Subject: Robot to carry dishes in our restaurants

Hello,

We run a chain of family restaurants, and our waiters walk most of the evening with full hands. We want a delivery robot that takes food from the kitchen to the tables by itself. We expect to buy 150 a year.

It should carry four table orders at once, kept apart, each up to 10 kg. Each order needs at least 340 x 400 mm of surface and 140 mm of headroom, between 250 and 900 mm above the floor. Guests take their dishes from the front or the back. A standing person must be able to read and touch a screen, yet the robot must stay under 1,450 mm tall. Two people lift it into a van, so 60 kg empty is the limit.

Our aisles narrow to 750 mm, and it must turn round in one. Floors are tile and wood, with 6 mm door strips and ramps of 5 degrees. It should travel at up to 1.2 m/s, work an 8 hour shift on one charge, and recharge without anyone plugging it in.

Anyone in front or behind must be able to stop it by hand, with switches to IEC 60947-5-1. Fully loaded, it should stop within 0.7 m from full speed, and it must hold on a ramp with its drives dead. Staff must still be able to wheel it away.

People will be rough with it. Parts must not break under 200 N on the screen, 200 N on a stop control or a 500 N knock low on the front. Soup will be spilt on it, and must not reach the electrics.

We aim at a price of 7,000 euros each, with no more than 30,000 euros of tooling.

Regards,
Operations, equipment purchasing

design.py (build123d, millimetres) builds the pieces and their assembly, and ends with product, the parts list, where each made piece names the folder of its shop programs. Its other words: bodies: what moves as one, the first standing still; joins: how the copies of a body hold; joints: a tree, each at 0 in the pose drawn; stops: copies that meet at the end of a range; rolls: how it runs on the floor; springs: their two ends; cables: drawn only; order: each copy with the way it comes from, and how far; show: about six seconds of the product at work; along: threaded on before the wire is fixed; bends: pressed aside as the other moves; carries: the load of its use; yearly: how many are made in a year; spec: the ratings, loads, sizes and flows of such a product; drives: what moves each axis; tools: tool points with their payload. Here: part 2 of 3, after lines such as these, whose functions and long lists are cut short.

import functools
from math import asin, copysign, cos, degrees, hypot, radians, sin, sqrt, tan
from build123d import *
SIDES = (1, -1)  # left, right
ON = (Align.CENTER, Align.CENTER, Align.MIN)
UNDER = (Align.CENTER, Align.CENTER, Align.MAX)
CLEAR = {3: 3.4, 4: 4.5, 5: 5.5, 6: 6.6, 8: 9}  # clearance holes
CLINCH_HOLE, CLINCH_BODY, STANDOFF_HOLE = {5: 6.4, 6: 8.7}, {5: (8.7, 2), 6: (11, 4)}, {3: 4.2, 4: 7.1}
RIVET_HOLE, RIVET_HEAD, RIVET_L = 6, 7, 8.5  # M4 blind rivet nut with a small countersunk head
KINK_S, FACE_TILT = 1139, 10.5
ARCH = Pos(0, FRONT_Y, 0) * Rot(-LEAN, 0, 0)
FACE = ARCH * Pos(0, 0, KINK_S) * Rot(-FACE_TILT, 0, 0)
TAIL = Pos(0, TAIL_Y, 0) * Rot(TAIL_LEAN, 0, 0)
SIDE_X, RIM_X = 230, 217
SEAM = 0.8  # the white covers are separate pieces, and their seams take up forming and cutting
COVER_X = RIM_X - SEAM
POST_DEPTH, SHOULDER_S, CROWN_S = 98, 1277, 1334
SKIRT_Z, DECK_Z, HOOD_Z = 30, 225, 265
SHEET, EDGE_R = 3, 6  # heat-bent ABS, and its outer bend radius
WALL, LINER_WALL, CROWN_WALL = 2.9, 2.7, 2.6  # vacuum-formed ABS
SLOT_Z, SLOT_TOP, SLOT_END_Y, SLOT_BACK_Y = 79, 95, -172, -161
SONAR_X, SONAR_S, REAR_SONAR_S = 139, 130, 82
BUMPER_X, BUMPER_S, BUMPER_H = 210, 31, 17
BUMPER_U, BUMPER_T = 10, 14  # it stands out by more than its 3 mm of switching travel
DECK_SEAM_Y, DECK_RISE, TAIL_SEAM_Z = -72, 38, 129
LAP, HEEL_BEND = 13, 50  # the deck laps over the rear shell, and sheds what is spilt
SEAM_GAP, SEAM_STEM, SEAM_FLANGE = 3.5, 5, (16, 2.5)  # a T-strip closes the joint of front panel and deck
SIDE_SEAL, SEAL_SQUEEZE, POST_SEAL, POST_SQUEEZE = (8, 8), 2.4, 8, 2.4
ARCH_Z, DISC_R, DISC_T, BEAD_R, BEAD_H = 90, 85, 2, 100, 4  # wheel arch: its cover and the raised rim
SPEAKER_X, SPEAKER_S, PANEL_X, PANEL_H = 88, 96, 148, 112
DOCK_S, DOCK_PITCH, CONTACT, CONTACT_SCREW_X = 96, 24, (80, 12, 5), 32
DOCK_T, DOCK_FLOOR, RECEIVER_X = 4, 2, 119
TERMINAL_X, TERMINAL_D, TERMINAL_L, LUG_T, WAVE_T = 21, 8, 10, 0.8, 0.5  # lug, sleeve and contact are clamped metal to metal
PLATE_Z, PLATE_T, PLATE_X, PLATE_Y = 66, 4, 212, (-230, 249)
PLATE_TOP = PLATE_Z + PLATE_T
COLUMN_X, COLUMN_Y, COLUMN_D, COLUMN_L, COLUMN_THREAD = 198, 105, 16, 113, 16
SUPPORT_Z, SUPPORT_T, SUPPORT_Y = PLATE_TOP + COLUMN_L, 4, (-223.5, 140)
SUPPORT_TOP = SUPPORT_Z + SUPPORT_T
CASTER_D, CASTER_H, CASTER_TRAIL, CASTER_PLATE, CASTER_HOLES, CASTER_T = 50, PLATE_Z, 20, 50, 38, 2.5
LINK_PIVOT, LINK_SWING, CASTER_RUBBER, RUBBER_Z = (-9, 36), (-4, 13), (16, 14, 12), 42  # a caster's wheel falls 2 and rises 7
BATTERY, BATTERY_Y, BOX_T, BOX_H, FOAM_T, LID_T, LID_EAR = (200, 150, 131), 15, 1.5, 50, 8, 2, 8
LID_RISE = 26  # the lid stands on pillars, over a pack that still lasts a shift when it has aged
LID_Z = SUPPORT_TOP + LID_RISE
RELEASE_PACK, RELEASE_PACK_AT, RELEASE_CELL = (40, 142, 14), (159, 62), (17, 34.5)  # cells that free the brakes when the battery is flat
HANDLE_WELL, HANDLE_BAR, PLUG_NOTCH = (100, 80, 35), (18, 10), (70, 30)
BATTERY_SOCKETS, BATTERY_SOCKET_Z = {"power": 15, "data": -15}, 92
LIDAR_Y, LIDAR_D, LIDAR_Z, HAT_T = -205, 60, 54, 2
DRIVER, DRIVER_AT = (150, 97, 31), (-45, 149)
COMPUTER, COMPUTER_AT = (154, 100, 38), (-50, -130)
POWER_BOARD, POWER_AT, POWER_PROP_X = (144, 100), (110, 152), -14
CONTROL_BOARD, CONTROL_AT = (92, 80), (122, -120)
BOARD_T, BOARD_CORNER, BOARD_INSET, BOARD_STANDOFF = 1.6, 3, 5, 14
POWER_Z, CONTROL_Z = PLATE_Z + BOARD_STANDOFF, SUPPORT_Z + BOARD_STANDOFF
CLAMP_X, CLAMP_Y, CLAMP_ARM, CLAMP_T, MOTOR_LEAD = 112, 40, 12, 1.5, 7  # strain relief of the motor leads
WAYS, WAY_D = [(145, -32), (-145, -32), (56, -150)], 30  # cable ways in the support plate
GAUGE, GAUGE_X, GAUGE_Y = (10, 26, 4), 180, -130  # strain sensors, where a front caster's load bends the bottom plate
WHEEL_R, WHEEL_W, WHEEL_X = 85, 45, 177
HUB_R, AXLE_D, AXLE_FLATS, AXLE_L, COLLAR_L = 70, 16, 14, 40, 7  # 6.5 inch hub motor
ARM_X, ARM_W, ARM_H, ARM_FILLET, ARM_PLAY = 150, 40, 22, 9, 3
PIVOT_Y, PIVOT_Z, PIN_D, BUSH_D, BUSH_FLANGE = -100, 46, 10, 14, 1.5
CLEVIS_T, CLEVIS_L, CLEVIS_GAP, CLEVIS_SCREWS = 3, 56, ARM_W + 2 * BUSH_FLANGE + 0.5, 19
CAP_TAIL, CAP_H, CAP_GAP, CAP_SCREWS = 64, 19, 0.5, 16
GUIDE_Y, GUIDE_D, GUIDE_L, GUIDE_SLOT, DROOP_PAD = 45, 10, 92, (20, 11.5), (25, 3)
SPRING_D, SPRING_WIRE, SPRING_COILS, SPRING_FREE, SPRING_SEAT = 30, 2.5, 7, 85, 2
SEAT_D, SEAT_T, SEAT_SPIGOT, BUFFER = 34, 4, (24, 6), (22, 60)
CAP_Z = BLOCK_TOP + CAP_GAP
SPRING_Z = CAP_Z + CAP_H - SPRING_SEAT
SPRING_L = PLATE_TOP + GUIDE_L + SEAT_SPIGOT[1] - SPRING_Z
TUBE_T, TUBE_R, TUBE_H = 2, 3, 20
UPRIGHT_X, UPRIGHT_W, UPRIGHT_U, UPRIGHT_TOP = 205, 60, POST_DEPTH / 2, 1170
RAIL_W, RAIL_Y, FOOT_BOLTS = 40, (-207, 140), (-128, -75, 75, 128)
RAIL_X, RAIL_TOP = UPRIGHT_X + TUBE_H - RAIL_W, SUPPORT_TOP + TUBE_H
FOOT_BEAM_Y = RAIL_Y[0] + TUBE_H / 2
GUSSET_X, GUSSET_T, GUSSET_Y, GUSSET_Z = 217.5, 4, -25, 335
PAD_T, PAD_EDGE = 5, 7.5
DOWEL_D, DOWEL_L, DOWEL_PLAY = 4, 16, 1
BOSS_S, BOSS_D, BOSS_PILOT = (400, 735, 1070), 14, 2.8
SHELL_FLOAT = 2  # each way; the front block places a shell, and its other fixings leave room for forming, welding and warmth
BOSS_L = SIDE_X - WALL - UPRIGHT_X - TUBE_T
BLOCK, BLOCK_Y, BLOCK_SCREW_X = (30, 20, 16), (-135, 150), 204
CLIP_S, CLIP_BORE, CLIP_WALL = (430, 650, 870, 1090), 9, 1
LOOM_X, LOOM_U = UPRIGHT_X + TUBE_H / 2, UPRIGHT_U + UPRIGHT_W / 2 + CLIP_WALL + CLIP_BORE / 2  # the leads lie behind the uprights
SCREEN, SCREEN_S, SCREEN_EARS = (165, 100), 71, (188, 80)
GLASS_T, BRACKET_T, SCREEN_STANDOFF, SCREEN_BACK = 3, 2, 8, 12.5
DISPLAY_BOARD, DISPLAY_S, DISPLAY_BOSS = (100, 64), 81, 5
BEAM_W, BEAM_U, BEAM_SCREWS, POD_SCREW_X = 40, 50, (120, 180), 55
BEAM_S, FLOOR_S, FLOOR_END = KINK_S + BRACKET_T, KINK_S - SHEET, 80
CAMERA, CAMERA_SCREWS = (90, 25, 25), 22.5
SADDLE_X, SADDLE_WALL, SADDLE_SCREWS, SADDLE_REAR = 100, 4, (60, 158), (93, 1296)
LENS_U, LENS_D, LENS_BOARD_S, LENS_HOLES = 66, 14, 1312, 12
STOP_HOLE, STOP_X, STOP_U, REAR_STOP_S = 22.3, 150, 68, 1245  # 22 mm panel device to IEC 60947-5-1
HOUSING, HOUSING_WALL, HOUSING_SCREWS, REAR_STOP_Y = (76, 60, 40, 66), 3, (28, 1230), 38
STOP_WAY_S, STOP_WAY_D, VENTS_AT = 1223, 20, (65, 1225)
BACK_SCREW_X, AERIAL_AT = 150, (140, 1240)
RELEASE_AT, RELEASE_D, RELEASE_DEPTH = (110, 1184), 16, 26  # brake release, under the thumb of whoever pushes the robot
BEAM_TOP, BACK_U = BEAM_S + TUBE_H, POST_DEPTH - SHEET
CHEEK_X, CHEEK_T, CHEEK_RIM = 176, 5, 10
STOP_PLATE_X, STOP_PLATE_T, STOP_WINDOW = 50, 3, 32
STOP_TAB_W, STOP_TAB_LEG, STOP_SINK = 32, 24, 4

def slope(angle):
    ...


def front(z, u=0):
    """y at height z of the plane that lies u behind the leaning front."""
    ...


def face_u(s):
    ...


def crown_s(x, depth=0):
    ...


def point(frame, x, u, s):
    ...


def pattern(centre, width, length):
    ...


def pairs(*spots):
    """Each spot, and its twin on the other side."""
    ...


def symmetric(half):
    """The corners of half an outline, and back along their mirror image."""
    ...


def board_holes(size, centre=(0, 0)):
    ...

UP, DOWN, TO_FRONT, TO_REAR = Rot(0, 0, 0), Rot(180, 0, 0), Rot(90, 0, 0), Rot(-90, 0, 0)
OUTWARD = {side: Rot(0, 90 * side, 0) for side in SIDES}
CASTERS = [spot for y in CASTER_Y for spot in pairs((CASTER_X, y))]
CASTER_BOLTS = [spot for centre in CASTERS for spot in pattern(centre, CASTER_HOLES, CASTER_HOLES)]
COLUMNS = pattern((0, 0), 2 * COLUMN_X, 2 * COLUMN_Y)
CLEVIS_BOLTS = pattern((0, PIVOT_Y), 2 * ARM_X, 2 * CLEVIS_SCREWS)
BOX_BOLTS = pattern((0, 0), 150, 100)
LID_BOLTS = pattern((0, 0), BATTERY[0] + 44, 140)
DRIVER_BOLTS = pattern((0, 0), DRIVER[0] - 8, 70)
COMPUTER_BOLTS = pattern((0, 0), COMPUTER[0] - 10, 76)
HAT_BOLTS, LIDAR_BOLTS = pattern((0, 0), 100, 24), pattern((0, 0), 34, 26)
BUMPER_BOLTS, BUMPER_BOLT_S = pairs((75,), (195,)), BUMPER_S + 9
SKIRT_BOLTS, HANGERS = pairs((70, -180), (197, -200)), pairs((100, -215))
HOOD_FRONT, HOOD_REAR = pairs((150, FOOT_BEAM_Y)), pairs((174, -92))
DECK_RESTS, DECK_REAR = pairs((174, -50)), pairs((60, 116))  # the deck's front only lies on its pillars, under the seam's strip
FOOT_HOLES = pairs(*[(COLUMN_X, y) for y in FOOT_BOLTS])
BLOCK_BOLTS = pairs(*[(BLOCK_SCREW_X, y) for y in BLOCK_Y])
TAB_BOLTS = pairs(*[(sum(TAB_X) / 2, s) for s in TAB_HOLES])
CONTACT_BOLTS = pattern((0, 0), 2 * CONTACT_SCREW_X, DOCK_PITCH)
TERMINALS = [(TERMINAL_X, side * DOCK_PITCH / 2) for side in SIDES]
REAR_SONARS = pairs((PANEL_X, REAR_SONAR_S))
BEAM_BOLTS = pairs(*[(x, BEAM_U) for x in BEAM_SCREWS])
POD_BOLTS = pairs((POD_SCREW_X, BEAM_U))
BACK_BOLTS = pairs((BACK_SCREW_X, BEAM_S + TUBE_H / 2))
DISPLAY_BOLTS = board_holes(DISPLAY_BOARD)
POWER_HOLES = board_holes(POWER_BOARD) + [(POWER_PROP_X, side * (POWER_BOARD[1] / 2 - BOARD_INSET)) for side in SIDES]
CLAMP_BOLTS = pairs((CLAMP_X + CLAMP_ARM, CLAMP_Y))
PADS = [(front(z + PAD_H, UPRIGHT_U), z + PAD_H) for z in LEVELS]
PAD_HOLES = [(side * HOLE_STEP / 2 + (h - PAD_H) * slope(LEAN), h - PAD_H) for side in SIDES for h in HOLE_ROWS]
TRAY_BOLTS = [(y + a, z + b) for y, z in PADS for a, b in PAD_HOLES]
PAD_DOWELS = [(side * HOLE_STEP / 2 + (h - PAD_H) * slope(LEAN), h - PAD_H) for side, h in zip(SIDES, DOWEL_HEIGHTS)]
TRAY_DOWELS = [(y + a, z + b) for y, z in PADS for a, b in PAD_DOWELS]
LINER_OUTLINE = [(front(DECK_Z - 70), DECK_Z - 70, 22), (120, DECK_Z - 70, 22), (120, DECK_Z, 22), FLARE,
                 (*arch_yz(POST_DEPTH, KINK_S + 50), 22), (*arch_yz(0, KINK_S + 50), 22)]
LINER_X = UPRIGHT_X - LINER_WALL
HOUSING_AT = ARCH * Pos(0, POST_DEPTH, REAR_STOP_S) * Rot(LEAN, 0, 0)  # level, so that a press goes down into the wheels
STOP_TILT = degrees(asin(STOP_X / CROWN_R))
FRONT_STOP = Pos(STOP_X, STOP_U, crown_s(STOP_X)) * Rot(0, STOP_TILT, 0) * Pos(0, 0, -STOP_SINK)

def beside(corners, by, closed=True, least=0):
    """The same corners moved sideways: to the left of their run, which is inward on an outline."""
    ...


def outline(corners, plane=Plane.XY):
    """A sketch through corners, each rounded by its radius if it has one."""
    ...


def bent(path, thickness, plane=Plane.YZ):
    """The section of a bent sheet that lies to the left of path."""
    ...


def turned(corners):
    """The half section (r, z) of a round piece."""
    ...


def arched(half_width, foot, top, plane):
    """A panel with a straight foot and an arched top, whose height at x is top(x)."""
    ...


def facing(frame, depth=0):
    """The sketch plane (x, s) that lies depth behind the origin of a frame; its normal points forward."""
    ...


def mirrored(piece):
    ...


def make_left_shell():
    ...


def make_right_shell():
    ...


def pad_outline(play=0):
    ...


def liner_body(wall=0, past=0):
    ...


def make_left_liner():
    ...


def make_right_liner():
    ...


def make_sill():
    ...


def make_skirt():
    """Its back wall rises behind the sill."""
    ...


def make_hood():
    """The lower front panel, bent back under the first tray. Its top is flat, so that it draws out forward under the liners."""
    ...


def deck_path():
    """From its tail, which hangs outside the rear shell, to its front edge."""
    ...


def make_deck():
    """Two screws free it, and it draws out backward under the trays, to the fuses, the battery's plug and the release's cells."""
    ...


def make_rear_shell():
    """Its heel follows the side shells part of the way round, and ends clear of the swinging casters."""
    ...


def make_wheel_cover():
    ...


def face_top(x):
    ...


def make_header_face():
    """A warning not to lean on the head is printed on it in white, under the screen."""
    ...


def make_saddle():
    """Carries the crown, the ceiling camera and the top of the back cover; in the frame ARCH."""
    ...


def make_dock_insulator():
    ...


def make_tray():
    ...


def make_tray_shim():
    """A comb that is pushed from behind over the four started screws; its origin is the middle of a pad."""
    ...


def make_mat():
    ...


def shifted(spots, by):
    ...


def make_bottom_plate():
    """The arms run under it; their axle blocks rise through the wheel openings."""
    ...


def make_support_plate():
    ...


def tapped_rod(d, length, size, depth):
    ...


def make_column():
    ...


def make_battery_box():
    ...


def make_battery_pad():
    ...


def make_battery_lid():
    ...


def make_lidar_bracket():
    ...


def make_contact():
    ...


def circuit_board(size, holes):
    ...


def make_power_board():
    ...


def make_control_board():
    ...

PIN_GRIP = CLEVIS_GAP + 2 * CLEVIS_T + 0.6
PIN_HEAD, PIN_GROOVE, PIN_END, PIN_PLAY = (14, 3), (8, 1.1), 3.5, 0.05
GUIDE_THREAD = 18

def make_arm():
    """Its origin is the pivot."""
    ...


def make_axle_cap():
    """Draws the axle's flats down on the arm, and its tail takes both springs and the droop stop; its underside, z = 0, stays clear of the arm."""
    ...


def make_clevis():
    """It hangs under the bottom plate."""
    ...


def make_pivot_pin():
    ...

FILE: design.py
def make_spring_guide():
    return tapped_rod(GUIDE_D, GUIDE_L, 6, GUIDE_THREAD)


def make_spring_seat():
    spigot, high = SEAT_SPIGOT[0] / 2, SEAT_SPIGOT[1]
    with BuildPart() as seat:
        revolve(turned([(CLEAR[6] / 2, 0), (spigot - 1, 0), (spigot, 1), (spigot, high), (SEAT_D / 2, high), (SEAT_D / 2, high + SEAT_T), (CLEAR[6] / 2, high + SEAT_T)]))
    return seat.part


def sleeve(bore, outside, length):
    with BuildPart() as tube:
        Cylinder(outside / 2, length, align=ON)
        Hole(bore / 2)
    return tube.part


def make_spring():
    return sleeve(SPRING_D - 2 * SPRING_WIRE, SPRING_D, SPRING_L)


# ---------------------------------------------------------------- arch skeleton

def tube_section(width, height, plane):
    with BuildSketch(plane) as section:
        RectangleRounded(width, height, TUBE_R)
        RectangleRounded(width - 2 * TUBE_T, height - 2 * TUBE_T, TUBE_R - TUBE_T, mode=Mode.SUBTRACT)
    return section.sketch


def upright_holes():
    """Holes of an upright as (u, s), by diameter: in its inner wall, and in its outer wall."""
    behind_pads = [tuple(point(ARCH.inverse(), 0, y, z))[1:] for y, z in TRAY_BOLTS + TRAY_DOWELS]
    bosses = [(UPRIGHT_U, s) for s in BOSS_S]
    return {6: behind_pads, 3.5 + 2 * SHELL_FLOAT: bosses}, {BOSS_D + 2 * SHELL_FLOAT: bosses}


@functools.cache
def make_left_upright():
    """In the frame ARCH."""
    with BuildPart() as upright:
        extrude(tube_section(TUBE_H, UPRIGHT_W, Plane.XY.offset(UPRIGHT_TOP).shift_origin((UPRIGHT_X + TUBE_H / 2, UPRIGHT_U, UPRIGHT_TOP))), -UPRIGHT_TOP)
        split(bisect_by=Plane(ARCH.inverse() * Pos(0, 0, RAIL_TOP)))
        for x, holes in zip((UPRIGHT_X, UPRIGHT_X + TUBE_H), upright_holes()):
            for d, spots in holes.items():
                with Locations([Plane.YZ * Pos(u, s, x) for u, s in spots]):
                    Hole(d / 2, TUBE_T + 1)
    return upright.part


def make_right_upright():
    return mirrored(make_left_upright())


RAIL_HOLES = {7: FOOT_BOLTS, 18: (COLUMN_Y, -COLUMN_Y)}  # drilled after welding; the large ones clear the columns' screw heads by 2 all round
RAIL_ACCESS, ACCESS_Y = 12, sorted(y for spots in RAIL_HOLES.values() for y in spots)


@functools.cache
def make_left_rail():
    with BuildPart() as rail:
        extrude(tube_section(RAIL_W, TUBE_H, Plane((RAIL_X + RAIL_W / 2, RAIL_Y[1], TUBE_H / 2), (1, 0, 0), (0, -1, 0))), RAIL_Y[1] - RAIL_Y[0])
        for d, spots in RAIL_HOLES.items():
            with Locations([(COLUMN_X, y) for y in spots]):
                Hole(d / 2, TUBE_T + 1)
        with Locations([(COLUMN_X, y, TUBE_H) for y in ACCESS_Y]):
            Hole(RAIL_ACCESS / 2, TUBE_T + 1)
    return rail.part


def make_right_rail():
    return mirrored(make_left_rail())


def make_foot_beam():
    with BuildPart() as beam:
        extrude(tube_section(TUBE_H, TUBE_H, Plane.YZ), RAIL_X, both=True)
        with Locations([(x, 0, TUBE_H / 2) for x, _ in HOOD_FRONT]):
            CounterSinkHole(RIVET_HOLE / 2, RIVET_HEAD / 2, TUBE_T + 1, 90)
    return beam.part


def make_head_beam():
    with BuildPart() as beam:
        extrude(tube_section(BEAM_W, TUBE_H, Plane.YZ), UPRIGHT_X, both=True)
        with Locations([Pos(x, 0, -TUBE_H / 2) * DOWN for x, _ in BEAM_BOLTS + POD_BOLTS] + [Pos(x, BEAM_W / 2, 0) * TO_REAR for x, _ in BACK_BOLTS]):
            CounterSinkHole(RIVET_HOLE / 2, RIVET_HEAD / 2, TUBE_T + 1, 90)
    return beam.part


def make_cheek():
    """Backs the screen bracket, the crown and the back cover against a push; drawn in (u, s), with a window for the leads."""
    top, back = crown_s(CHEEK_X + CHEEK_T, CROWN_WALL) - SEAM, BACK_U - SEAM
    low, high, face = BEAM_TOP + 6, top - 14, (GLASS_T + BRACKET_T) / cos(radians(FACE_TILT))
    sides = [(back, low), (back, high), (face_u(high) + face, high), (face_u(low) + face, low)]
    foot = BEAM_W / 2 - TUBE_R
    with BuildPart() as cheek:
        extrude(outline([(BEAM_U - foot, BEAM_TOP), (BEAM_U + foot, BEAM_TOP), *sides[:2], (back - 14, top), (sides[2][0] + 14, top), *sides[2:]]), CHEEK_T)
        extrude(outline([(u, s, 8) for u, s in beside(sides, CHEEK_RIM)]), CHEEK_T, mode=Mode.SUBTRACT)
    return cheek.part


def make_stop_plate():
    """Carries the rear stop button's housing, through the back cover; in the frame ARCH."""
    with BuildPart() as plate:
        extrude(bent([(BEAM_U - 10, BEAM_TOP), (BACK_U, BEAM_TOP, 2 * STOP_PLATE_T), (BACK_U, REAR_STOP_S)], STOP_PLATE_T), STOP_PLATE_X, both=True)
        extrude(outline(symmetric([(STOP_PLATE_X, BEAM_S), (STOP_PLATE_X, BEAM_TOP + 16), (HOUSING[0] / 2, REAR_STOP_S, 10)]), Plane.XZ), -POST_DEPTH, mode=Mode.INTERSECT)
        with BuildSketch(Plane.XY.offset(BEAM_TOP)):
            with Locations((0, BEAM_U)):
                RectangleRounded(20, 2 * (FLOOR_END + 2 - BEAM_U), 4)  # way for the depth camera's lead
        extrude(amount=STOP_PLATE_T, mode=Mode.SUBTRACT)
        with Locations(Pos(0, BACK_U, STOP_WAY_S) * TO_REAR):
            Hole(STOP_WAY_D / 2, STOP_PLATE_T + 1)
        with Locations([Pos(x, BACK_U, s) * TO_REAR for x, s in pairs(HOUSING_SCREWS)]):
            Hole(2, STOP_PLATE_T + 1)  # tapped M4
    return plate.part


def make_stop_tab():
    """Carries the front stop button under the crown, from the left cheek; in the frame ARCH."""
    seat, tip = FRONT_STOP.position, point(FRONT_STOP, -STOP_TAB_W / 2, 0, 0)
    knee = seat.Z - (CHEEK_X - seat.X) * slope(STOP_TILT)
    with BuildPart() as tab:
        path = [(CHEEK_X, knee - STOP_TAB_LEG), (CHEEK_X, knee, 2 * STOP_PLATE_T), (tip.X, tip.Z)]
        extrude(bent(path, STOP_PLATE_T, Plane.XZ.offset(-STOP_U)), STOP_TAB_W / 2, both=True)
        with Locations(FRONT_STOP):
            Hole(STOP_HOLE / 2, STOP_PLATE_T + 1)
    return tab.part


def make_gusset():
    rear = UPRIGHT_U + UPRIGHT_W / 2
    with BuildPart() as gusset:
        extrude(outline([(front(RAIL_TOP, rear) + 8, RAIL_TOP), (GUSSET_Y, RAIL_TOP), (GUSSET_Y, RAIL_TOP + 8), (front(GUSSET_Z, rear + 8), GUSSET_Z),
                         (front(GUSSET_Z, rear), GUSSET_Z), (front(RAIL_TOP + 8, rear), RAIL_TOP + 8)]), GUSSET_T)
    return gusset.part


def make_tray_pad():
    with BuildPart() as pad:
        extrude(outline(pad_outline()), PAD_T)
        with Locations(PAD_HOLES):
            Hole(2.5)
        with Locations(PAD_DOWELS):
            Hole(DOWEL_D / 2)
    return pad.part


def make_shell_boss():
    with BuildPart() as boss:
        revolve(turned([(BOSS_PILOT / 2, 0), (BOSS_D / 2 - 1, 0), (BOSS_D / 2, 1), (BOSS_D / 2, BOSS_L), (BOSS_PILOT / 2, BOSS_L)]))
    return boss.part


BLOCK_HOLE = SIDE_X - WALL - BLOCK_SCREW_X


def make_shell_block():
    """Its origin lies in the face that is bonded to the shell."""
    with BuildPart() as block:
        Box(*BLOCK, align=(Align.MAX, Align.CENTER, Align.MIN))
        with Locations((-BLOCK_HOLE, 0)):
            Hole(BOSS_PILOT / 2)
    return block.part


def make_screen_bracket():
    """In the frame ARCH."""
    face, half = ARCH.inverse() * FACE, UPRIGHT_X - 6
    top = point(face, 0, GLASS_T, 200)
    with BuildPart() as bracket:
        extrude(bent([(top.Y, top.Z), (GLASS_T / cos(radians(FACE_TILT)), KINK_S, 2 * BRACKET_T), (BEAM_U + BEAM_W / 2 - 3, KINK_S)], BRACKET_T), half, both=True)
        extrude(arched(half + 1, -30, lambda x: face_top(x) - 6, facing(face)), -POST_DEPTH, mode=Mode.INTERSECT)
        with BuildSketch(facing(face, GLASS_T)):
            with Locations((0, SCREEN_S)):
                Rectangle(SCREEN[0] + 1, SCREEN[1] + 1)
            with Locations(pairs((150, 70))):
                RectangleRounded(64, 80, 12)
            with Locations(pattern((0, SCREEN_S), *SCREEN_EARS) + pairs(SADDLE_SCREWS)):
                Circle(STANDOFF_HOLE[3] / 2)
        extrude(amount=3, both=True, mode=Mode.SUBTRACT)
        with Locations([(x, u, KINK_S) for x, u in BEAM_BOLTS + POD_BOLTS]):
            Hole(CLEAR[4] / 2, 3)
    return bracket.part


# ---------------------------------------------------------------- bought units

def make_hub_stator():
    """Fixed axle with the wound stator; z = 0 is the tyre's inner face."""
    with BuildPart() as stator:
        revolve(turned([(4, -AXLE_L), (AXLE_D / 2 - 1, -AXLE_L), (AXLE_D / 2, 1 - AXLE_L), (AXLE_D / 2, -COLLAR_L), (11, -COLLAR_L), (11, 3), (8.5, 3), (8.5, 13), (11, 13), (11, 19),
                        (38, 19), (38, 10), (60, 10), (60, 35), (38, 35), (38, 25), (11, 25), (11, 31), (8.5, 31), (8.5, 41), (0, 41), (0, 15), (4, 15)]))
        with Locations([(0, side * (AXLE_FLATS / 2 + 2), -COLLAR_L) for side in SIDES]):
            Box(AXLE_D, 4, AXLE_L, align=UNDER, mode=Mode.SUBTRACT)
    return stator.part


def make_hub_rotor():
    """Rim, magnet ring and side covers."""
    with BuildPart() as rotor:
        revolve(turned([(11.5, 1), (HUB_R, 1), (HUB_R, WHEEL_W - 1), (0, WHEEL_W - 1), (0, 42), (15, 42), (15, 41), (17.5, 41), (17.5, 31), (22, 31), (22, 40), (64, 40), (64, 35), (60.6, 35),
                        (60.6, 10), (64, 10), (64, 5), (22, 5), (22, 13), (17.5, 13), (17.5, 3), (15, 3), (15, 2.5), (11.5, 2.5)]))
    return rotor.part


def make_hub_brake():
    """Coil and spring-loaded plate on the stator; held off, it stands 0.3 from the rotor's side cover."""
    return sleeve(46, 74, 14.7)


def make_hub_bearing():  # 6003-2RS
    return sleeve(17, 34.94, 10)


def make_tyre():
    with BuildPart() as tyre:
        revolve(turned([(HUB_R, 0), (WHEEL_R, 0, 7), (WHEEL_R, WHEEL_W, 7), (HUB_R, WHEEL_W)]))
        with Locations([(0, 0, WHEEL_W / 2 + side * 7 - 1) for side in SIDES]):
            add(sleeve(2 * WHEEL_R - 4, 2 * WHEEL_R + 4, 2), mode=Mode.SUBTRACT)
    return tyre.part


def make_caster_plate():
    """Its origin lies on the floor, under the swivel."""
    with BuildPart() as plate:
        with BuildSketch(Plane.XY.offset(CASTER_H)):
            RectangleRounded(CASTER_PLATE, CASTER_PLATE, 5)
            with GridLocations(CASTER_HOLES, CASTER_HOLES, 2, 2):
                Circle(CLEAR[5] / 2, mode=Mode.SUBTRACT)
        extrude(amount=-CASTER_T)
        revolve(turned([(r, CASTER_H - drop) for r, drop in ((0, 10), (7.5, 10), (7.5, 8.5), (5, 8.5), (5, 4.5), (16, 4.5), (16, CASTER_T), (0, CASTER_T))]))
    return plate.part


def make_caster_fork():
    """It carries the link's pin, and its front wall backs the rubber."""
    (y, z), top = LINK_PIVOT, CASTER_H - 6.5
    wall = y - CASTER_RUBBER[1]
    with BuildPart() as fork:
        with Locations((0, 0, CASTER_H - 8.45)):
            add(sleeve(10.06, 32, 3.9))
        for x in (10.1, -12.1):
            extrude(outline([(wall - 2, top), (wall - 2, RUBBER_Z - 2), (y - 3, z - 7, 5), (y + 7, z - 4, 5), (10, top)], Plane.YZ.offset(x)), 2)
        with Locations((0, wall - 1, RUBBER_Z - 2)):
            Box(20.2, 2, top - RUBBER_Z + 2, align=ON)
        with Locations(Pos(0, y, z) * OUTWARD[1]):
            Cylinder(2.5, 20.2)
    return fork.part


def make_caster_link():
    """The wheel trails on it, and so gives way to a sill as well as to a bump; its horn presses the rubber."""
    (y, z), r, top = LINK_PIVOT, CASTER_D / 2, RUBBER_Z + CASTER_RUBBER[2]
    with BuildPart() as link:
        for x in (8, -10):
            extrude(outline([(y, top), (y - 7, z - 3, 5), (CASTER_TRAIL + 3, r - 8, 5), (CASTER_TRAIL + 8, r + 3, 5), (y + 4, top)], Plane.YZ.offset(x)), 2)
        with Locations((0, y + 1, RUBBER_Z)):
            Box(16, 2, CASTER_RUBBER[2], align=ON)
        with Locations(Pos(0, CASTER_TRAIL, r) * OUTWARD[1]):
            Cylinder(3, 16)
        with Locations(Pos(0, y, z) * OUTWARD[1]):
            Hole(2.53)
    return link.part


def make_caster_rubber():
    """As it is squeezed under the empty robot."""
    with BuildPart() as rubber:
        with Locations((0, LINK_PIVOT[0] - CASTER_RUBBER[1] / 2, RUBBER_Z)):
            Box(*CASTER_RUBBER, align=ON)
    return rubber.part


def make_caster_wheel():
    """Its crowned tread swivels with little scrub."""
    with BuildPart() as wheel:
        half = [(3.03, 7.9), (8, 7.9), (8, 5), (15, 5), (16, 7.5), (CASTER_D / 2, 7.5, 6.5)]
        revolve(turned(half + [(r, -z, *rest) for r, z, *rest in half[::-1]]))
    return wheel.part


def make_bush():
    with BuildPart() as bush:
        revolve(turned([(PIN_D / 2, BUSH_FLANGE), (10, BUSH_FLANGE), (10, 0), (BUSH_D / 2 + 0.02, 0), (BUSH_D / 2 + 0.02, -9.5), (BUSH_D / 2 - 0.5, -10), (PIN_D / 2, -10)]))
    return bush.part


def make_buffer():
    return sleeve(GUIDE_D - 0.5, *BUFFER)


def make_droop_pad():
    return sleeve(GUIDE_D - 0.5, *DROOP_PAD)


def make_battery():
    """It is lifted by the handle that is sunk into its top."""
    with BuildPart() as pack:
        Box(*BATTERY, align=ON)
        fillet(pack.edges().filter_by(Axis.Z), 6)
        with Locations([(x, BATTERY[1] / 2, BATTERY_SOCKET_Z) for x in BATTERY_SOCKETS.values()]):
            Box(16, 12, 9, mode=Mode.SUBTRACT)  # XT60 socket, and the protection board's data socket
        with Locations((0, 0, BATTERY[2])):
            Box(*HANDLE_WELL, align=UNDER, mode=Mode.SUBTRACT)
            Box(HANDLE_WELL[0], *HANDLE_BAR, align=UNDER)
    return pack.part


def make_release_pack():
    """Eight lithium cells, side by side in an open holder."""
    with BuildPart() as pack:
        Box(*RELEASE_PACK, align=ON)
        with Locations((0, 0, 2 + RELEASE_CELL[0] / 2)):
            with GridLocations(0, RELEASE_CELL[0] + 0.2, 1, 8):
                Cylinder(RELEASE_CELL[0] / 2, RELEASE_CELL[1], rotation=(0, 90, 0))
    return pack.part


DRIVER_SOCKETS = {"power": (53, 0), "left": (40, -17), "right": (-20, -17), "can": (10, -36)}
SOCKET_H = 6


def flanged_case(size, holes):
    """A finned case on two screw flanges."""
    with BuildPart() as case:
        Box(size[0], size[1], 2, align=ON)
        Box(2 * holes[0][0] - 12, size[1], size[2], align=ON)
        with Locations((0, size[1] / 4 + 3, size[2])):
            with GridLocations(8, 0, 13, 1):
                Box(4, size[1] / 2 - 16, 4, align=UNDER, mode=Mode.SUBTRACT)
        with Locations(holes):
            Hole(CLEAR[4] / 2)
    return case.part


def make_driver():
    with BuildPart() as driver:
        add(flanged_case(DRIVER, DRIVER_BOLTS))
        with Locations([(x, y, DRIVER[2]) for x, y in DRIVER_SOCKETS.values()]):
            Box(18, 10, SOCKET_H, align=ON)
    return driver.part


COMPUTER_SOCKETS = {"network": (-1, -32), "ceiling": (-1, -16), "depth": (-1, 0), "right speaker": (-1, 18), "left speaker": (-1, 30),
                    "lidar": (1, -14), "serial": (1, 27), "power": (1, 42)}
COMPUTER_PORT = (COMPUTER_BOLTS[0][0] - 6, 22)  # x and z of its sockets


def make_computer():
    with BuildPart() as computer:
        add(flanged_case(COMPUTER, COMPUTER_BOLTS))
        with Locations([(side * COMPUTER_PORT[0], y, COMPUTER_PORT[1]) for side, y in COMPUTER_SOCKETS.values()]):
            Box(3, 10, 9)
    return computer.part


def make_lidar():
    r, high = LIDAR_D / 2, SLOT_TOP - 2 - LIDAR_Z
    with BuildPart() as lidar:
        revolve(turned([(0, 0), (r, 0), (r, SLOT_Z - LIDAR_Z + 1), (r - 2, SLOT_Z - LIDAR_Z + 2), (r - 4, high, 2), (0, high)]))
        with Locations(LIDAR_BOLTS):
            Hole(1.5, 6)
    return lidar.part


def make_bumper():
    """Safety edge on its rail; z points forward."""
    with BuildPart() as bumper:
        extrude(outline([(0, 0), (BUMPER_H, 0), (BUMPER_H, BUMPER_T, 2), (0, BUMPER_T, 2)], Plane.YZ), BUMPER_X, both=True)
        with Locations([(x, BUMPER_BOLT_S - BUMPER_S) for x, in BUMPER_BOLTS]):
            Hole(2, 7)
    return bumper.part


def make_sonar():
    with BuildPart() as sonar:
        revolve(turned([(0, -18), (6, -18), (6, 0), (8, 0), (7.5, 1), (5.5, 1), (5.5, 0.5), (0, 0.5)]))
    return sonar.part


def make_dock_receiver():
    with BuildPart() as receiver:
        revolve(turned([(0, -18), (6, -18), (6, 0), (8, 0), (7, 2), (0, 2)]))
    return receiver.part


DEVICE_DEPTH = 26


def make_stop_button():
    """Its mushroom stands 7 over the crown, and latches after 4.5."""
    with BuildPart() as button:
        revolve(turned([(0, -DEVICE_DEPTH), (10, -DEVICE_DEPTH), (10, -14), (11, -14), (11, 0), (14, 0), (14, 2.5), (8, 3.5), (8, 11), (15, 11), (15, 17, 5), (0, 18)]))
    return button.part


def make_main_switch():
    with BuildPart() as switch:
        revolve(turned([(0, -DEVICE_DEPTH), (10, -DEVICE_DEPTH), (10, -14), (11, -14), (11, 0), (13, 0), (12, 2), (0, 2)]))
        extrude(outline([(-7, 2), (7, 2), (7, 5), (-7, 2.5)], Plane.YZ), 6, both=True)
    return switch.part


def make_release_button():
    """Flush in its bezel, so that nothing presses it by chance."""
    r = RELEASE_D / 2
    with BuildPart() as button:
        revolve(turned([(0, -RELEASE_DEPTH), (r - 0.5, -RELEASE_DEPTH), (r - 0.5, -14), (r, -14), (r, 0), (r + 1.5, 0), (r + 0.5, 2), (r - 2, 2), (r - 2, 1.5), (0, 1.5)]))
    return button.part


def make_charge_socket():
    with BuildPart() as socket:
        revolve(turned([(0, -16), (8, -16), (8, 0), (9.5, 0), (9.5, 2), (7.5, 2), (7.5, 6), (6, 6), (6, -4), (0, -4)]))
        with Locations((0, 0, -4)):
            with PolarLocations(3, 3):
                Cylinder(0.9, 7, align=ON)
    return socket.part


def make_speaker():
    with BuildPart() as speaker:
        revolve(turned([(0, -3), (8, -4), (17, -1), (17, 0), (21, 0), (21, -4), (11, -8), (11, -14), (0, -14)]))
    return speaker.part


def make_lug():
    with BuildPart() as lug:
        with BuildSketch():
            Circle(4.5)
            with Locations((7, 0)):
                Rectangle(10, 4.8)
        extrude(amount=LUG_T)
        Hole(2.15)
    return lug.part


def make_screen():
    """7 inch touch panel; z points forward, and z = 0 is its glass."""
    body, ear = GLASS_T + BRACKET_T, GLASS_T + SCREEN_STANDOFF
    with BuildPart() as screen:
        Box(*SCREEN, body, align=UNDER)
        with Locations((0, 0, -body)):
            Box(SCREEN[0] + 14, SCREEN[1] + 14, SCREEN_BACK - body, align=UNDER)
        with Locations([(0, side * SCREEN_EARS[1] / 2, -ear) for side in SIDES]):
            Box(SCREEN_EARS[0] + 10, 12, SCREEN_BACK - ear, align=UNDER)
        with Locations(pattern((0, 0), *SCREEN_EARS)):
            Hole(CLEAR[3] / 2)
        with Locations([(x, y + DISPLAY_S - SCREEN_S, -SCREEN_BACK - DISPLAY_BOSS) for x, y in DISPLAY_BOLTS]):
            Cylinder(3, DISPLAY_BOSS, align=ON)
            Hole(1.5, 6)
    return screen.part


DISPLAY_SOCKETS = {"power": (44, -12), "left aerial": (44, 12), "network": (-44, -12), "right aerial": (-44, 12), "panel": (0, -26)}


def make_display_computer():
    with BuildPart() as board:
        add(circuit_board(DISPLAY_BOARD, DISPLAY_BOLTS).moved(Pos(0, 0, -BOARD_T)))
        with Locations((0, 0, -BOARD_T)):
            with GridLocations(5, 0, 7, 1):
                Box(2.5, 30, 9, align=UNDER)
            with Locations(list(DISPLAY_SOCKETS.values())):
                Box(12, 12, 8, align=UNDER)
    return board.part


def make_aerial():
    with BuildPart() as aerial:
        Box(44, 12, 1, align=ON)
    return aerial.part


def make_depth_camera():
    with BuildPart() as camera:
        with BuildSketch(Plane.XZ):
            with Locations((0, CAMERA[2] / 2)):
                SlotOverall(CAMERA[0], CAMERA[2])
        extrude(amount=CAMERA[1] / 2, both=True)
        with Locations([Pos(x, -CAMERA[1] / 2, CAMERA[2] / 2) * TO_FRONT for x in (-30, -8, 14, 30)]):
            Hole(4, 1)
        with Locations(pairs((CAMERA_SCREWS, 5))):
            Hole(1.5, 6)
    return camera.part


def make_ceiling_camera():
    with BuildPart() as camera:
        Box(30, 30, BOARD_T, align=UNDER)
        Cylinder(LENS_D / 2, CROWN_S - LENS_BOARD_S, align=ON)
        with Locations([(i * LENS_HOLES, i * LENS_HOLES) for i in SIDES]):
            Hole(1.2)
        with Locations((-10, 0, -BOARD_T)):
            Box(8, 10, 5, align=UNDER)
    return camera.part


def make_strain_sensor():
    with BuildPart() as sensor:
        Box(*GAUGE, align=ON)
    return sensor.part


def make_lead_clamp():
    """P-clip; it hangs under z = 0, with its screw toward +x."""
    r = MOTOR_LEAD / 2 + CLAMP_T
    with BuildPart() as clamp:
        with BuildSketch(Plane.XZ):
            with Locations((0, -r)):
                Circle(r)
                Circle(MOTOR_LEAD / 2, mode=Mode.SUBTRACT)
            Rectangle(CLAMP_ARM + 5, CLAMP_T, align=(Align.MIN, Align.MAX))
        extrude(amount=5, both=True)
        with Locations((CLAMP_ARM, 0)):
            Hole(CLEAR[4] / 2)
    return clamp.part


def make_cable_clip():
    """It stands on z = 0, and the leads snap in from above and run along y."""
    with BuildPart() as clip:
        with BuildSketch(Plane.XZ):
            with Locations((0, CLIP_WALL + CLIP_BORE / 2)):
                Circle(CLIP_BORE / 2 + CLIP_WALL - 0.1)
                Circle(CLIP_BORE / 2, mode=Mode.SUBTRACT)
                Rectangle(3, CLIP_BORE, align=(Align.CENTER, Align.MIN), mode=Mode.SUBTRACT)
        extrude(amount=4, both=True)
        Box(TUBE_H - 2 * TUBE_R, 20, CLIP_WALL - 0.2, align=ON)
    return clip.part


def make_seam_seal():
    """Its origin is the front panel's top rear edge, on which it is stuck; the deck slides under its flange and squeezes its stem."""
    length = 2 * (LINER_X - POST_SEAL + 1)  # its ends press into the post seals
    with BuildPart() as seal:
        with Locations((0, SEAM_STEM / 2)):
            Box(length, SEAM_STEM, SHEET, align=UNDER)
            Box(length, *SEAM_FLANGE, align=ON)
    return seal.part


@functools.cache
def make_left_post_seal():
    """Stuck round the liner's foot and pressed on front panel and deck, it rims them: a spill runs off their front and rear, outside."""
    with BuildPart() as seal:
        add(liner_body(past=POST_SEAL).moved(Pos(-POST_SEAL, 0, 0)))
        split(bisect_by=Plane.XY.offset(HOOD_Z - POST_SQUEEZE))
        split(bisect_by=Plane.XY.offset(HOOD_Z - POST_SQUEEZE + POST_SEAL), keep=Keep.BOTTOM)
        extrude(outline(beside(LINER_OUTLINE, SEAM), Plane.YZ), COVER_X, mode=Mode.INTERSECT)
        add(liner_body(), mode=Mode.SUBTRACT)
    return seal.part


def make_right_post_seal():
    return mirrored(make_left_post_seal())


def make_side_seal():
    """Foam tape, as it is stuck under a side edge of the deck; the shell's rim presses into it."""
    *underside, brow, _ = beside(deck_path(), SHEET, closed=False)
    with BuildPart() as seal:
        extrude(bent([*underside, brow[:2]], SIDE_SEAL[1]), SIDE_SEAL[0] / 2, both=True)
        split(bisect_by=Plane.XY.offset(TAIL_SEAM_Z + LAP + 1))
        split(bisect_by=Plane.XY.offset(HOOD_Z - 2 * SHEET), keep=Keep.BOTTOM)
    return seal.part


def make_grommet(hole, panel):
    r = hole / 2
    with BuildPart() as grommet:
        revolve(turned([(r - 3, -1.5), (r + 0.5, -1.5), (r + 1.2, 0), (r, 0), (r, panel), (r + 2, panel), (r + 2, panel + 1.5), (r - 3, panel + 1.5)]))
    return grommet.part

# ---------------------------------------------------------------- fasteners

def shank(d, length):
    lead = min(0.12 * d, 0.6)
    return [(0, -length), (d / 2 - lead, -length), (d / 2, lead - length), (d / 2, 0)]


@functools.cache
def make_button_screw(d, length):
    head, high, key = {3: 5.7, 4: 7.6, 5: 9.5, 6: 10.5, 8: 14}[d] / 2, 0.55 * d, {3: 2, 4: 2.5, 5: 3, 6: 4, 8: 5}[d]
    with BuildPart() as screw:
        with BuildSketch(Plane.XZ):
            with BuildLine():
                Polyline(*shank(d, length), (head, 0), (head, 0.15 * high))
                RadiusArc((head, 0.15 * high), (0.65 * key, high), -1.3 * head)
                Polyline((0.65 * key, high), (0, high), (0, -length))
            make_face()
        revolve()
        with BuildSketch(Plane.XY.offset(high)):
            RegularPolygon(key / 2, 6, major_radius=False)
        extrude(amount=-0.6 * high, mode=Mode.SUBTRACT)
    return screw.part


@functools.cache
def make_flanged_screw(length):
    with BuildPart() as screw:
        add(make_button_screw(4, length))
        Cylinder(4.7, 0.8, align=ON)
    return screw.part


@functools.cache
def make_cap_screw(length):
    with BuildPart() as screw:
        revolve(turned(shank(6, length) + [(5, 0), (5, 5.4), (4.5, 6), (0, 6)]))
        with BuildSketch(Plane.XY.offset(6)):
            RegularPolygon(2.5, 6, major_radius=False)
        extrude(amount=-3.3, mode=Mode.SUBTRACT)
    return screw.part


@functools.cache
def make_tapping_screw(d, length):
    head, high = 0.95 * d, 0.83 * d
    with BuildPart() as screw:
        revolve(turned([(0, -length), (0.1 * d, -length), (d / 2, 0.8 * d - length), (d / 2, 0), (head, 0), (head, 0.58 * high), (0.68 * head, high), (0, high)]))
        with Locations((0, 0, high)):
            for angle in (0, 90):
                Box(d, 0.2 * d, high / 2, rotation=(0, 0, angle), align=UNDER, mode=Mode.SUBTRACT)
    return screw.part


def make_clinch_nut(size):
    r, shank_r, (body, high) = size / 2, CLINCH_HOLE[size] / 2, CLINCH_BODY[size]
    with BuildPart() as nut:
        revolve(turned([(r, -0.9), (shank_r, -0.9), (shank_r, 0), (body / 2, 0), (body / 2, high), (r, high)]))
    return nut.part


def make_rivet_nut():
    """As set; the bulge behind the tube's wall is left out"""
    r, head = RIVET_HOLE / 2, RIVET_HEAD / 2
    with BuildPart() as nut:
        revolve(turned([(2.1, 0), (head, 0), (r, r - head), (r, -RIVET_L), (2, -RIVET_L), (2, -3), (2.1, -3)]))
    return nut.part


def make_clinch_standoff(size, length):
    return sleeve(size, STANDOFF_HOLE[size], length)


def make_thin_nut(d, flats, high):
    with BuildPart() as nut:
        with BuildSketch():
            RegularPolygon(flats / 2, 6, major_radius=False)
        extrude(amount=high)
        Hole(d / 2)
    return nut.part


PILLAR_STUD, PILLAR_THREAD = 8, 10


def make_pillar(length, stud=True):
    """M4 hexagon spacer, tapped at the top, with a stud or a second thread below."""
    with BuildPart() as pillar:
        with BuildSketch():
            RegularPolygon(3.5, 6, major_radius=False)
        extrude(amount=length)
        with Locations((0, 0, length)):
            Hole(2, PILLAR_THREAD)
        if stud:
            Cylinder(2, PILLAR_STUD, align=UNDER)
        else:
            Hole(2, PILLAR_THREAD)
    return pillar.part


def make_dowel():
    with BuildPart() as dowel:
        Cylinder(DOWEL_D / 2, DOWEL_L, align=ON)
        chamfer(dowel.edges().filter_by(GeomType.CIRCLE), 0.4)
    return dowel.part


def make_e_clip():
    with BuildPart() as clip:
        add(sleeve(PIN_GROOVE[0], 16, 1))
        with Locations((-6, 0)):
            Box(12, 6.5, 4, mode=Mode.SUBTRACT)
    return clip.part


# ---------------------------------------------------------------- places

def places(spots, z, way=UP):
    return [Pos(x, y, z) * way for x, y in spots]


def behind(frame, spots, u, way=TO_REAR):
    return [frame * Pos(x, u, s) * way for x, s in spots]


ACROSS = Plane.YZ.location
HUBS = [Location(Plane((side * WHEEL_X, 0, WHEEL_R), (0, 1, 0), (side, 0, 0))) for side in SIDES]
GUIDES, PIVOTS = pairs((ARM_X, GUIDE_Y)), pairs((ARM_X, PIVOT_Y))
PINS = [Pos(side * (ARM_X - CLEVIS_GAP / 2 - CLEVIS_T), PIVOT_Y, PIVOT_Z) * OUTWARD[side] for side in SIDES]
GUIDE_TOP = PLATE_TOP + GUIDE_L
BATTERY_Z = (PLATE_TOP + BOX_T + LID_Z - BATTERY[2]) / 2  # the lid squeezes both soft pads by a third
SONARS, AERIALS, SPEAKERS = pairs((SONAR_X, SONAR_S)), pairs(AERIAL_AT), pairs((SPEAKER_X, SPEAKER_S))
SCREEN_BOLTS = pattern((0, SCREEN_S), *SCREEN_EARS)
DISPLAY_U = SCREEN_BACK + DISPLAY_BOSS
LUGS, LUG_U = shifted(TERMINALS, (0, DOCK_S)), DOCK_FLOOR - TERMINAL_L
POD = ARCH * Pos(0, 0, FLOOR_S)
REAR_STOP = HOUSING_AT * Pos(0, REAR_STOP_Y, 0)
RELEASE, = behind(ARCH, [RELEASE_AT], POST_DEPTH)
TALL, SHORT, FRONT_PILLAR = HOOD_Z - SHEET - SUPPORT_TOP, DECK_Z - SHEET - SUPPORT_TOP, HOOD_Z - SHEET - RAIL_TOP
HANGER_L, BACK_PILLAR = SUPPORT_Z - SLOT_TOP - SHEET, BACK_U - BEAM_U - BEAM_W // 2

if __name__ == "__main__":
    button, flanged, cap_screw, tapping = make_button_screw, make_flanged_screw, make_cap_screw, make_tapping_screw
    clinch_nut, board_standoff, screen_standoff = make_clinch_nut(6), make_clinch_standoff(3, BOARD_STANDOFF), make_clinch_standoff(3, SCREEN_STANDOFF)
    skirt_standoff, panel_nut = make_clinch_standoff(4, SLOT_Z - SHEET - PLATE_Z), make_thin_nut(22, 28, 5)
    caster_plate, caster_fork, caster_link, caster_rubber = make_caster_plate(), make_caster_fork(), make_caster_link(), make_caster_rubber()
    caster_wheel, caster_nut = make_caster_wheel(), make_clinch_nut(5)
    stator, rotor, tyre, bearing, brake = make_hub_stator(), make_hub_rotor(), make_tyre(), make_hub_bearing(), make_hub_brake()
    arm, cap, clevis, pin, bush, clip = make_arm(), make_axle_cap(), make_clevis(), make_pivot_pin(), make_bush(), make_e_clip()
    guide, seat, spring, buffer, droop_pad = make_spring_guide(), make_spring_seat(), make_spring(), make_buffer(), make_droop_pad()
    column, foam, gusset, pad, boss, block = make_column(), make_battery_pad(), make_gusset(), make_tray_pad(), make_shell_boss(), make_shell_block()
    tray, shim, mat, cover, contact, lug = make_tray(), make_tray_shim(), make_mat(), make_wheel_cover(), make_contact(), make_lug()
    terminal, wave_washer, side_seal = sleeve(4.3, TERMINAL_D, TERMINAL_L), sleeve(4.3, 9, WAVE_T), make_side_seal()
    sonar, sonar_nut, speaker, aerial, gauge, stop = make_sonar(), make_thin_nut(12, 18, 6), make_speaker(), make_aerial(), make_strain_sensor(), make_stop_button()
    cheek, dowel, rivet_nut, clamp = make_cheek(), make_dowel(), make_rivet_nut(), make_lead_clamp()
    plate_grommet, cable_clip = make_grommet(WAY_D, SUPPORT_T), make_cable_clip()
    tall, short, front_pillar, back_pillar, hanger = make_pillar(TALL), make_pillar(SHORT), make_pillar(FRONT_PILLAR), make_pillar(BACK_PILLAR), make_pillar(HANGER_L, stud=False)
    lid_pillar = make_pillar(LID_RISE)
    assembly = Compound(children=[
        make_bottom_plate(),  # Bottom plate-1
        *[at * caster_nut for at in places(CASTER_BOLTS, PLATE_TOP)],  # Caster nut
        *[at * caster_plate for at in places(CASTERS, 0)],  # Caster plate
        *[at * caster_fork for at in places(CASTERS, 0)],  # Caster fork
        *[at * caster_rubber for at in places(CASTERS, 0)],  # Caster rubber
        *[at * caster_link for at in places(CASTERS, 0)],  # Caster link
        *[at * caster_wheel for at in places(shifted(CASTERS, (0, CASTER_TRAIL)), CASTER_D / 2, OUTWARD[1])],  # Caster wheel
        *[at * button(5, 10) for at in places(CASTER_BOLTS, CASTER_H - CASTER_T, DOWN)],  # Caster screw
        ARCH * Pos(0, BUMPER_U, BUMPER_S) * TO_FRONT * make_bumper(),  # Bumper-1
        *[ARCH * Pos(x, BUMPER_U + PLATE_T, BUMPER_BOLT_S) * TO_REAR * button(4, 10) for x, in BUMPER_BOLTS],  # Bumper screw
        Pos(0, LIDAR_Y, LIDAR_Z - HAT_T) * make_lidar_bracket(),  # Lidar bracket-1
        Pos(0, LIDAR_Y, LIDAR_Z) * make_lidar(),  # Lidar-1
        *[at * button(3, 6) for at in places(shifted(LIDAR_BOLTS, (0, LIDAR_Y)), LIDAR_Z - HAT_T, DOWN)],  # Lidar screw
        *[at * button(4, 6) for at in places(shifted(HAT_BOLTS, (0, LIDAR_Y)), PLATE_Z - HAT_T, DOWN)],  # Lidar bracket screw

        *[at * clevis for at in places(PIVOTS, PLATE_Z, DOWN)],  # Pivot bracket
        *[at * clinch_nut for at in places(CLEVIS_BOLTS, PLATE_TOP)],  # Pivot bracket nut
        *[at * button(6, 12) for at in places(CLEVIS_BOLTS, PLATE_Z - CLEVIS_T, DOWN)],  # Pivot bracket screw
        *[at * arm for at in places(PIVOTS, PIVOT_Z)],  # Arm
        *[at * OUTWARD[side] * Pos(0, 0, ARM_W / 2) * bush for at in places(PIVOTS, PIVOT_Z) for side in SIDES],  # Arm bush
        *[at * pin for at in PINS],  # Pivot pin
        *[at * Pos(0, 0, PIN_GRIP + 0.05) * Rot(0, 0, 90 - 90 * side) * clip for at, side in zip(PINS, SIDES)],  # Pin clip
        *[at * stator for at in HUBS],  # Motor stator
        *[at * Pos(0, 0, z) * bearing for at in HUBS for z in (3, 31)],  # Motor bearing
        *[at * Pos(0, 0, 25) * brake for at in HUBS],  # Motor brake
        *[at * rotor for at in HUBS],  # Motor rotor
        *[at * tyre for at in HUBS],  # Tyre
        *[at * cap for at in places(pairs((ARM_X, 0)), CAP_Z)],  # Axle cap
        *[at * cap_screw(35) for at in places(pattern((0, 0), 2 * ARM_X, 2 * CAP_SCREWS), CAP_Z + CAP_H)],  # Axle screw
        *[at * guide for at in places(GUIDES, PLATE_TOP)],  # Spring guide
        *[at * button(6, 16) for at in places(GUIDES, PLATE_Z, DOWN)],  # Guide screw
        *[at * droop_pad for at in places(GUIDES, PLATE_TOP)],  # Droop stop
        *[at * buffer for at in places(GUIDES, GUIDE_TOP - BUFFER[1])],  # Bump stop
        *[at * spring for at in places(GUIDES, SPRING_Z)],  # Spring
        *[at * seat for at in places(GUIDES, GUIDE_TOP)],  # Spring seat
        *[at * button(6, 25) for at in places(GUIDES, GUIDE_TOP + SEAT_SPIGOT[1] + SEAT_T)],  # Seat screw

        Pos(0, BATTERY_Y, PLATE_TOP) * make_battery_box(),  # Battery box-1
        *[at * button(4, 6) for at in places(shifted(BOX_BOLTS, (0, BATTERY_Y)), PLATE_TOP + BOX_T)],  # Box screw
        *[Pos(0, BATTERY_Y, z) * foam for z in (PLATE_TOP + BOX_T, LID_Z - FOAM_T)],  # Battery pad
        Pos(0, BATTERY_Y, BATTERY_Z) * make_battery(),  # Battery-1
        *[at * lid_pillar for at in places(shifted(LID_BOLTS, (0, BATTERY_Y)), SUPPORT_TOP)],  # Lid pillar
        Pos(0, BATTERY_Y, LID_Z) * make_battery_lid(),  # Battery lid-1
        *[at * button(4, 10) for at in places(shifted(LID_BOLTS, (0, BATTERY_Y)), LID_Z + LID_T)],  # Lid screw
        Pos(*RELEASE_PACK_AT, SUPPORT_TOP) * make_release_pack(),  # Release battery-1
        Pos(*DRIVER_AT, PLATE_TOP) * make_driver(),  # Motor driver-1
        *[at * button(4, 6) for at in places(shifted(DRIVER_BOLTS, DRIVER_AT), PLATE_TOP + 2)],  # Driver screw
        *[at * board_standoff for at in places(shifted(POWER_HOLES, POWER_AT), PLATE_Z)],  # Power standoff
        Pos(*POWER_AT, POWER_Z) * make_power_board(),  # Power board-1
        *[at * button(3, 6) for at in places(shifted(POWER_HOLES, POWER_AT), POWER_Z + BOARD_T)],  # Power board screw
        *[at * column for at in places(COLUMNS, PLATE_TOP)],  # Column
        *[at * button(8, 16) for at in places(COLUMNS, PLATE_Z, DOWN)],  # Column foot screw
        *[at * button(8, 16) for at in places(COLUMNS, SUPPORT_TOP)],  # Column head screw
        Pos(0, 0, SUPPORT_Z) * make_support_plate(),  # Support plate-1
        *[at * clinch_nut for at in places(FOOT_HOLES, SUPPORT_Z, DOWN)],  # Foot nut
        *[at * plate_grommet for at in places(WAYS, SUPPORT_Z)],  # Plate grommet
        *[Pos(side * CLAMP_X, CLAMP_Y, SUPPORT_Z) * Rot(0, 0, 90 - 90 * side) * clamp for side in SIDES],  # Lead clamp
        *[at * button(4, 6) for at in places(CLAMP_BOLTS, SUPPORT_Z - CLAMP_T, DOWN)],  # Lead clamp screw
        Pos(*COMPUTER_AT, SUPPORT_TOP) * make_computer(),  # Navigation computer-1
        *[at * button(4, 6) for at in places(shifted(COMPUTER_BOLTS, COMPUTER_AT), SUPPORT_TOP + 2)],  # Computer screw
        *[at * board_standoff for at in places(board_holes(CONTROL_BOARD, CONTROL_AT), SUPPORT_Z)],  # Control standoff
        Pos(*CONTROL_AT, CONTROL_Z) * make_control_board(),  # Control board-1
        *[at * button(3, 6) for at in places(board_holes(CONTROL_BOARD, CONTROL_AT), CONTROL_Z + BOARD_T)],  # Control board screw

        Pos(0, 0, SUPPORT_TOP) * make_left_rail(),  # Left rail-1
        Pos(0, 0, SUPPORT_TOP) * make_right_rail(),  # Right rail-1
        Pos(0, FOOT_BEAM_Y, RAIL_TOP - TUBE_H / 2) * make_foot_beam(),  # Foot beam-1
        ARCH * make_left_upright(),  # Left upright-1
        ARCH * make_right_upright(),  # Right upright-1
        ARCH * Pos(0, BEAM_U, BEAM_S + TUBE_H / 2) * make_head_beam(),  # Head beam-1
        *[ACROSS * Pos(0, 0, x) * gusset for x in (GUSSET_X, -GUSSET_X - GUSSET_T)],  # Gusset
        *[ACROSS * Pos(y, z, x) * pad for x in (UPRIGHT_X - PAD_T, -UPRIGHT_X) for y, z in PADS],  # Tray pad
        *[Pos(side * UPRIGHT_X, y, z) * OUTWARD[-side] * dowel for side in SIDES for y, z in TRAY_DOWELS],  # Tray dowel
        *[ARCH * ACROSS * Pos(0, 0, x) * cheek for x in (CHEEK_X, -CHEEK_X - CHEEK_T)],  # Header cheek
        ARCH * make_stop_plate(),  # Stop plate-1
        ARCH * make_stop_tab(),  # Stop tab-1
        *[at * rivet_nut for at in places(HOOD_FRONT, RAIL_TOP)],  # Foot beam nut
        *[ARCH * at * rivet_nut for at in places(BEAM_BOLTS + POD_BOLTS, BEAM_S, DOWN)],  # Head beam nut
        *[at * rivet_nut for at in behind(ARCH, BACK_BOLTS, BEAM_U + BEAM_W / 2)],  # Back pillar nut
        *[at * cap_screw(10) for at in places(FOOT_HOLES, SUPPORT_TOP + TUBE_T)],  # Foot screw
        *[at * cable_clip for at in behind(ARCH, pairs(*[(LOOM_X, s) for s in CLIP_S]), UPRIGHT_U + UPRIGHT_W / 2)],  # Cable clip
        *[at * gauge for at in places(pairs((GAUGE_X, GAUGE_Y)), PLATE_TOP)],  # Strain sensor

        *[at * skirt_standoff for at in places(SKIRT_BOLTS, PLATE_Z)],  # Skirt standoff
        make_skirt(),  # Front skirt-1
        *[at * flanged(8) for at in places(SKIRT_BOLTS, SLOT_Z)],  # Skirt screw
        make_sill(),  # Front sill-1
        *[at * sonar for at in behind(ARCH, SONARS, 0, TO_FRONT) + behind(TAIL, REAR_SONARS, 0)],  # Ultrasonic sensor
        *[at * sonar_nut for at in behind(ARCH, SONARS, SHEET) + behind(TAIL, REAR_SONARS, -SHEET, TO_FRONT)],  # Sensor nut
        *[at * hanger for at in places(HANGERS, SLOT_TOP + SHEET)],  # Sill hanger
        *[at * flanged(8) for at in places(HANGERS, SLOT_TOP, DOWN)],  # Sill screw
        *[at * button(4, 10) for at in places(HANGERS, SUPPORT_TOP)],  # Hanger screw
        *[at * front_pillar for at in places(HOOD_FRONT, RAIL_TOP)],  # Front pillar
        *[at * tall for at in places(HOOD_REAR + DECK_RESTS, SUPPORT_TOP)],  # Tall pillar
        *[at * short for at in places(DECK_REAR, SUPPORT_TOP)],  # Short pillar
        make_hood(),  # Front panel-1
        Pos(0, DECK_SEAM_Y, HOOD_Z) * make_seam_seal(),  # Seam seal-1
        make_deck(),  # Deck-1
        *[Pos(side * (RIM_X + SEAL_SQUEEZE - SIDE_SEAL[0] / 2), 0, 0) * side_seal for side in SIDES],  # Side seal
        *[at * flanged(8) for at in places(HOOD_FRONT + HOOD_REAR, HOOD_Z) + places(DECK_REAR, DECK_Z)],  # Deck screw
        make_rear_shell(),  # Rear shell-1
        *[at * flanged(8) for at in behind(TAIL, TAB_BOLTS, 0)],  # Rear screw
        TAIL * Pos(-PANEL_X, 0, PANEL_H) * TO_REAR * make_main_switch(),  # Main switch-1
        TAIL * Pos(-PANEL_X, -SHEET, PANEL_H) * TO_FRONT * panel_nut,  # Panel nut-1
        TAIL * Pos(PANEL_X, 0, PANEL_H) * TO_REAR * make_charge_socket(),  # Charge socket-1
        TAIL * Pos(PANEL_X, -SHEET, PANEL_H) * TO_FRONT * make_thin_nut(16, 24, 8),  # Socket nut-1
        *[at * speaker for at in behind(TAIL, SPEAKERS, -SHEET)],  # Speaker
        TAIL * Pos(RECEIVER_X, 0, PANEL_H) * TO_REAR * make_dock_receiver(),  # Dock receiver-1
        TAIL * Pos(RECEIVER_X, -SHEET, PANEL_H) * TO_FRONT * sonar_nut,  # Receiver nut-1
        TAIL * Pos(0, 0, DOCK_S) * TO_REAR * make_dock_insulator(),  # Dock insulator-1
        *[at * contact for at in behind(TAIL, [(0, s) for _, s in LUGS], DOCK_FLOOR)],  # Dock contact
        *[at * flanged(10) for at in behind(TAIL, shifted(CONTACT_BOLTS, (0, DOCK_S)), -SHEET, TO_FRONT)],  # Contact screw
        *[at * terminal for at in behind(TAIL, LUGS, DOCK_FLOOR, TO_FRONT)],  # Contact sleeve
        *[at * lug for at in behind(TAIL, LUGS, LUG_U, TO_FRONT)],  # Contact lug
        *[at * wave_washer for at in behind(TAIL, LUGS, LUG_U - LUG_T, TO_FRONT)],  # Lug washer
        *[at * button(4, 16) for at in behind(TAIL, LUGS, LUG_U - LUG_T - WAVE_T, TO_FRONT)],  # Lug screw

        make_left_liner(),  # Left liner-1
        make_right_liner(),  # Right liner-1
        make_left_post_seal(),  # Left post seal-1
        make_right_post_seal(),  # Right post seal-1
        make_left_shell(),  # Left shell-1
        make_right_shell(),  # Right shell-1
        *[ACROSS * Pos(0, ARCH_Z, x) * cover for x in (SIDE_X + BEAD_H, -SIDE_X - BEAD_H - DISC_T)],  # Wheel cover
        *[ARCH * Pos(side * (UPRIGHT_X + TUBE_T), UPRIGHT_U, s) * OUTWARD[side] * boss for side in SIDES for s in BOSS_S],  # Shell boss
        *[ARCH * Pos(side * (LINER_X - 0.1), UPRIGHT_U, s) * OUTWARD[-side] * tapping(3.5, 16) for side in SIDES for s in BOSS_S],  # Liner screw
        *[Pos(side * (SIDE_X - WALL), y, PLATE_TOP) * Rot(0, 0, 90 - 90 * side) * block for side in SIDES for y in BLOCK_Y],  # Shell block
        *[at * tapping(3.5, 16) for at in places(BLOCK_BOLTS, PLATE_Z, DOWN)],  # Block screw

        ARCH * make_screen_bracket(),  # Screen bracket-1
        *[at * screen_standoff for at in behind(FACE, SCREEN_BOLTS + pairs(SADDLE_SCREWS), GLASS_T)],  # Screen standoff
        FACE * Pos(0, 0, SCREEN_S) * TO_FRONT * make_screen(),  # Touch screen-1
        *[at * button(3, 6) for at in behind(FACE, SCREEN_BOLTS, SCREEN_BACK)],  # Screen screw
        FACE * Pos(0, DISPLAY_U, DISPLAY_S) * TO_FRONT * make_display_computer(),  # Display computer-1
        *[at * button(3, 6) for at in behind(FACE, shifted(DISPLAY_BOLTS, (0, DISPLAY_S)), DISPLAY_U + BOARD_T)],  # Display screw
        FACE * Pos(0, GLASS_T, 0) * TO_FRONT * make_header_face(),  # Header face-1
        ARCH * make_saddle(),  # Crown saddle-1
        *[at * button(3, 10) for at in behind(FACE, pairs(SADDLE_SCREWS), GLASS_T + SCREEN_STANDOFF + SADDLE_WALL)],  # Saddle screw
        ARCH * Pos(0, LENS_U, LENS_BOARD_S) * make_ceiling_camera(),  # Ceiling camera-1
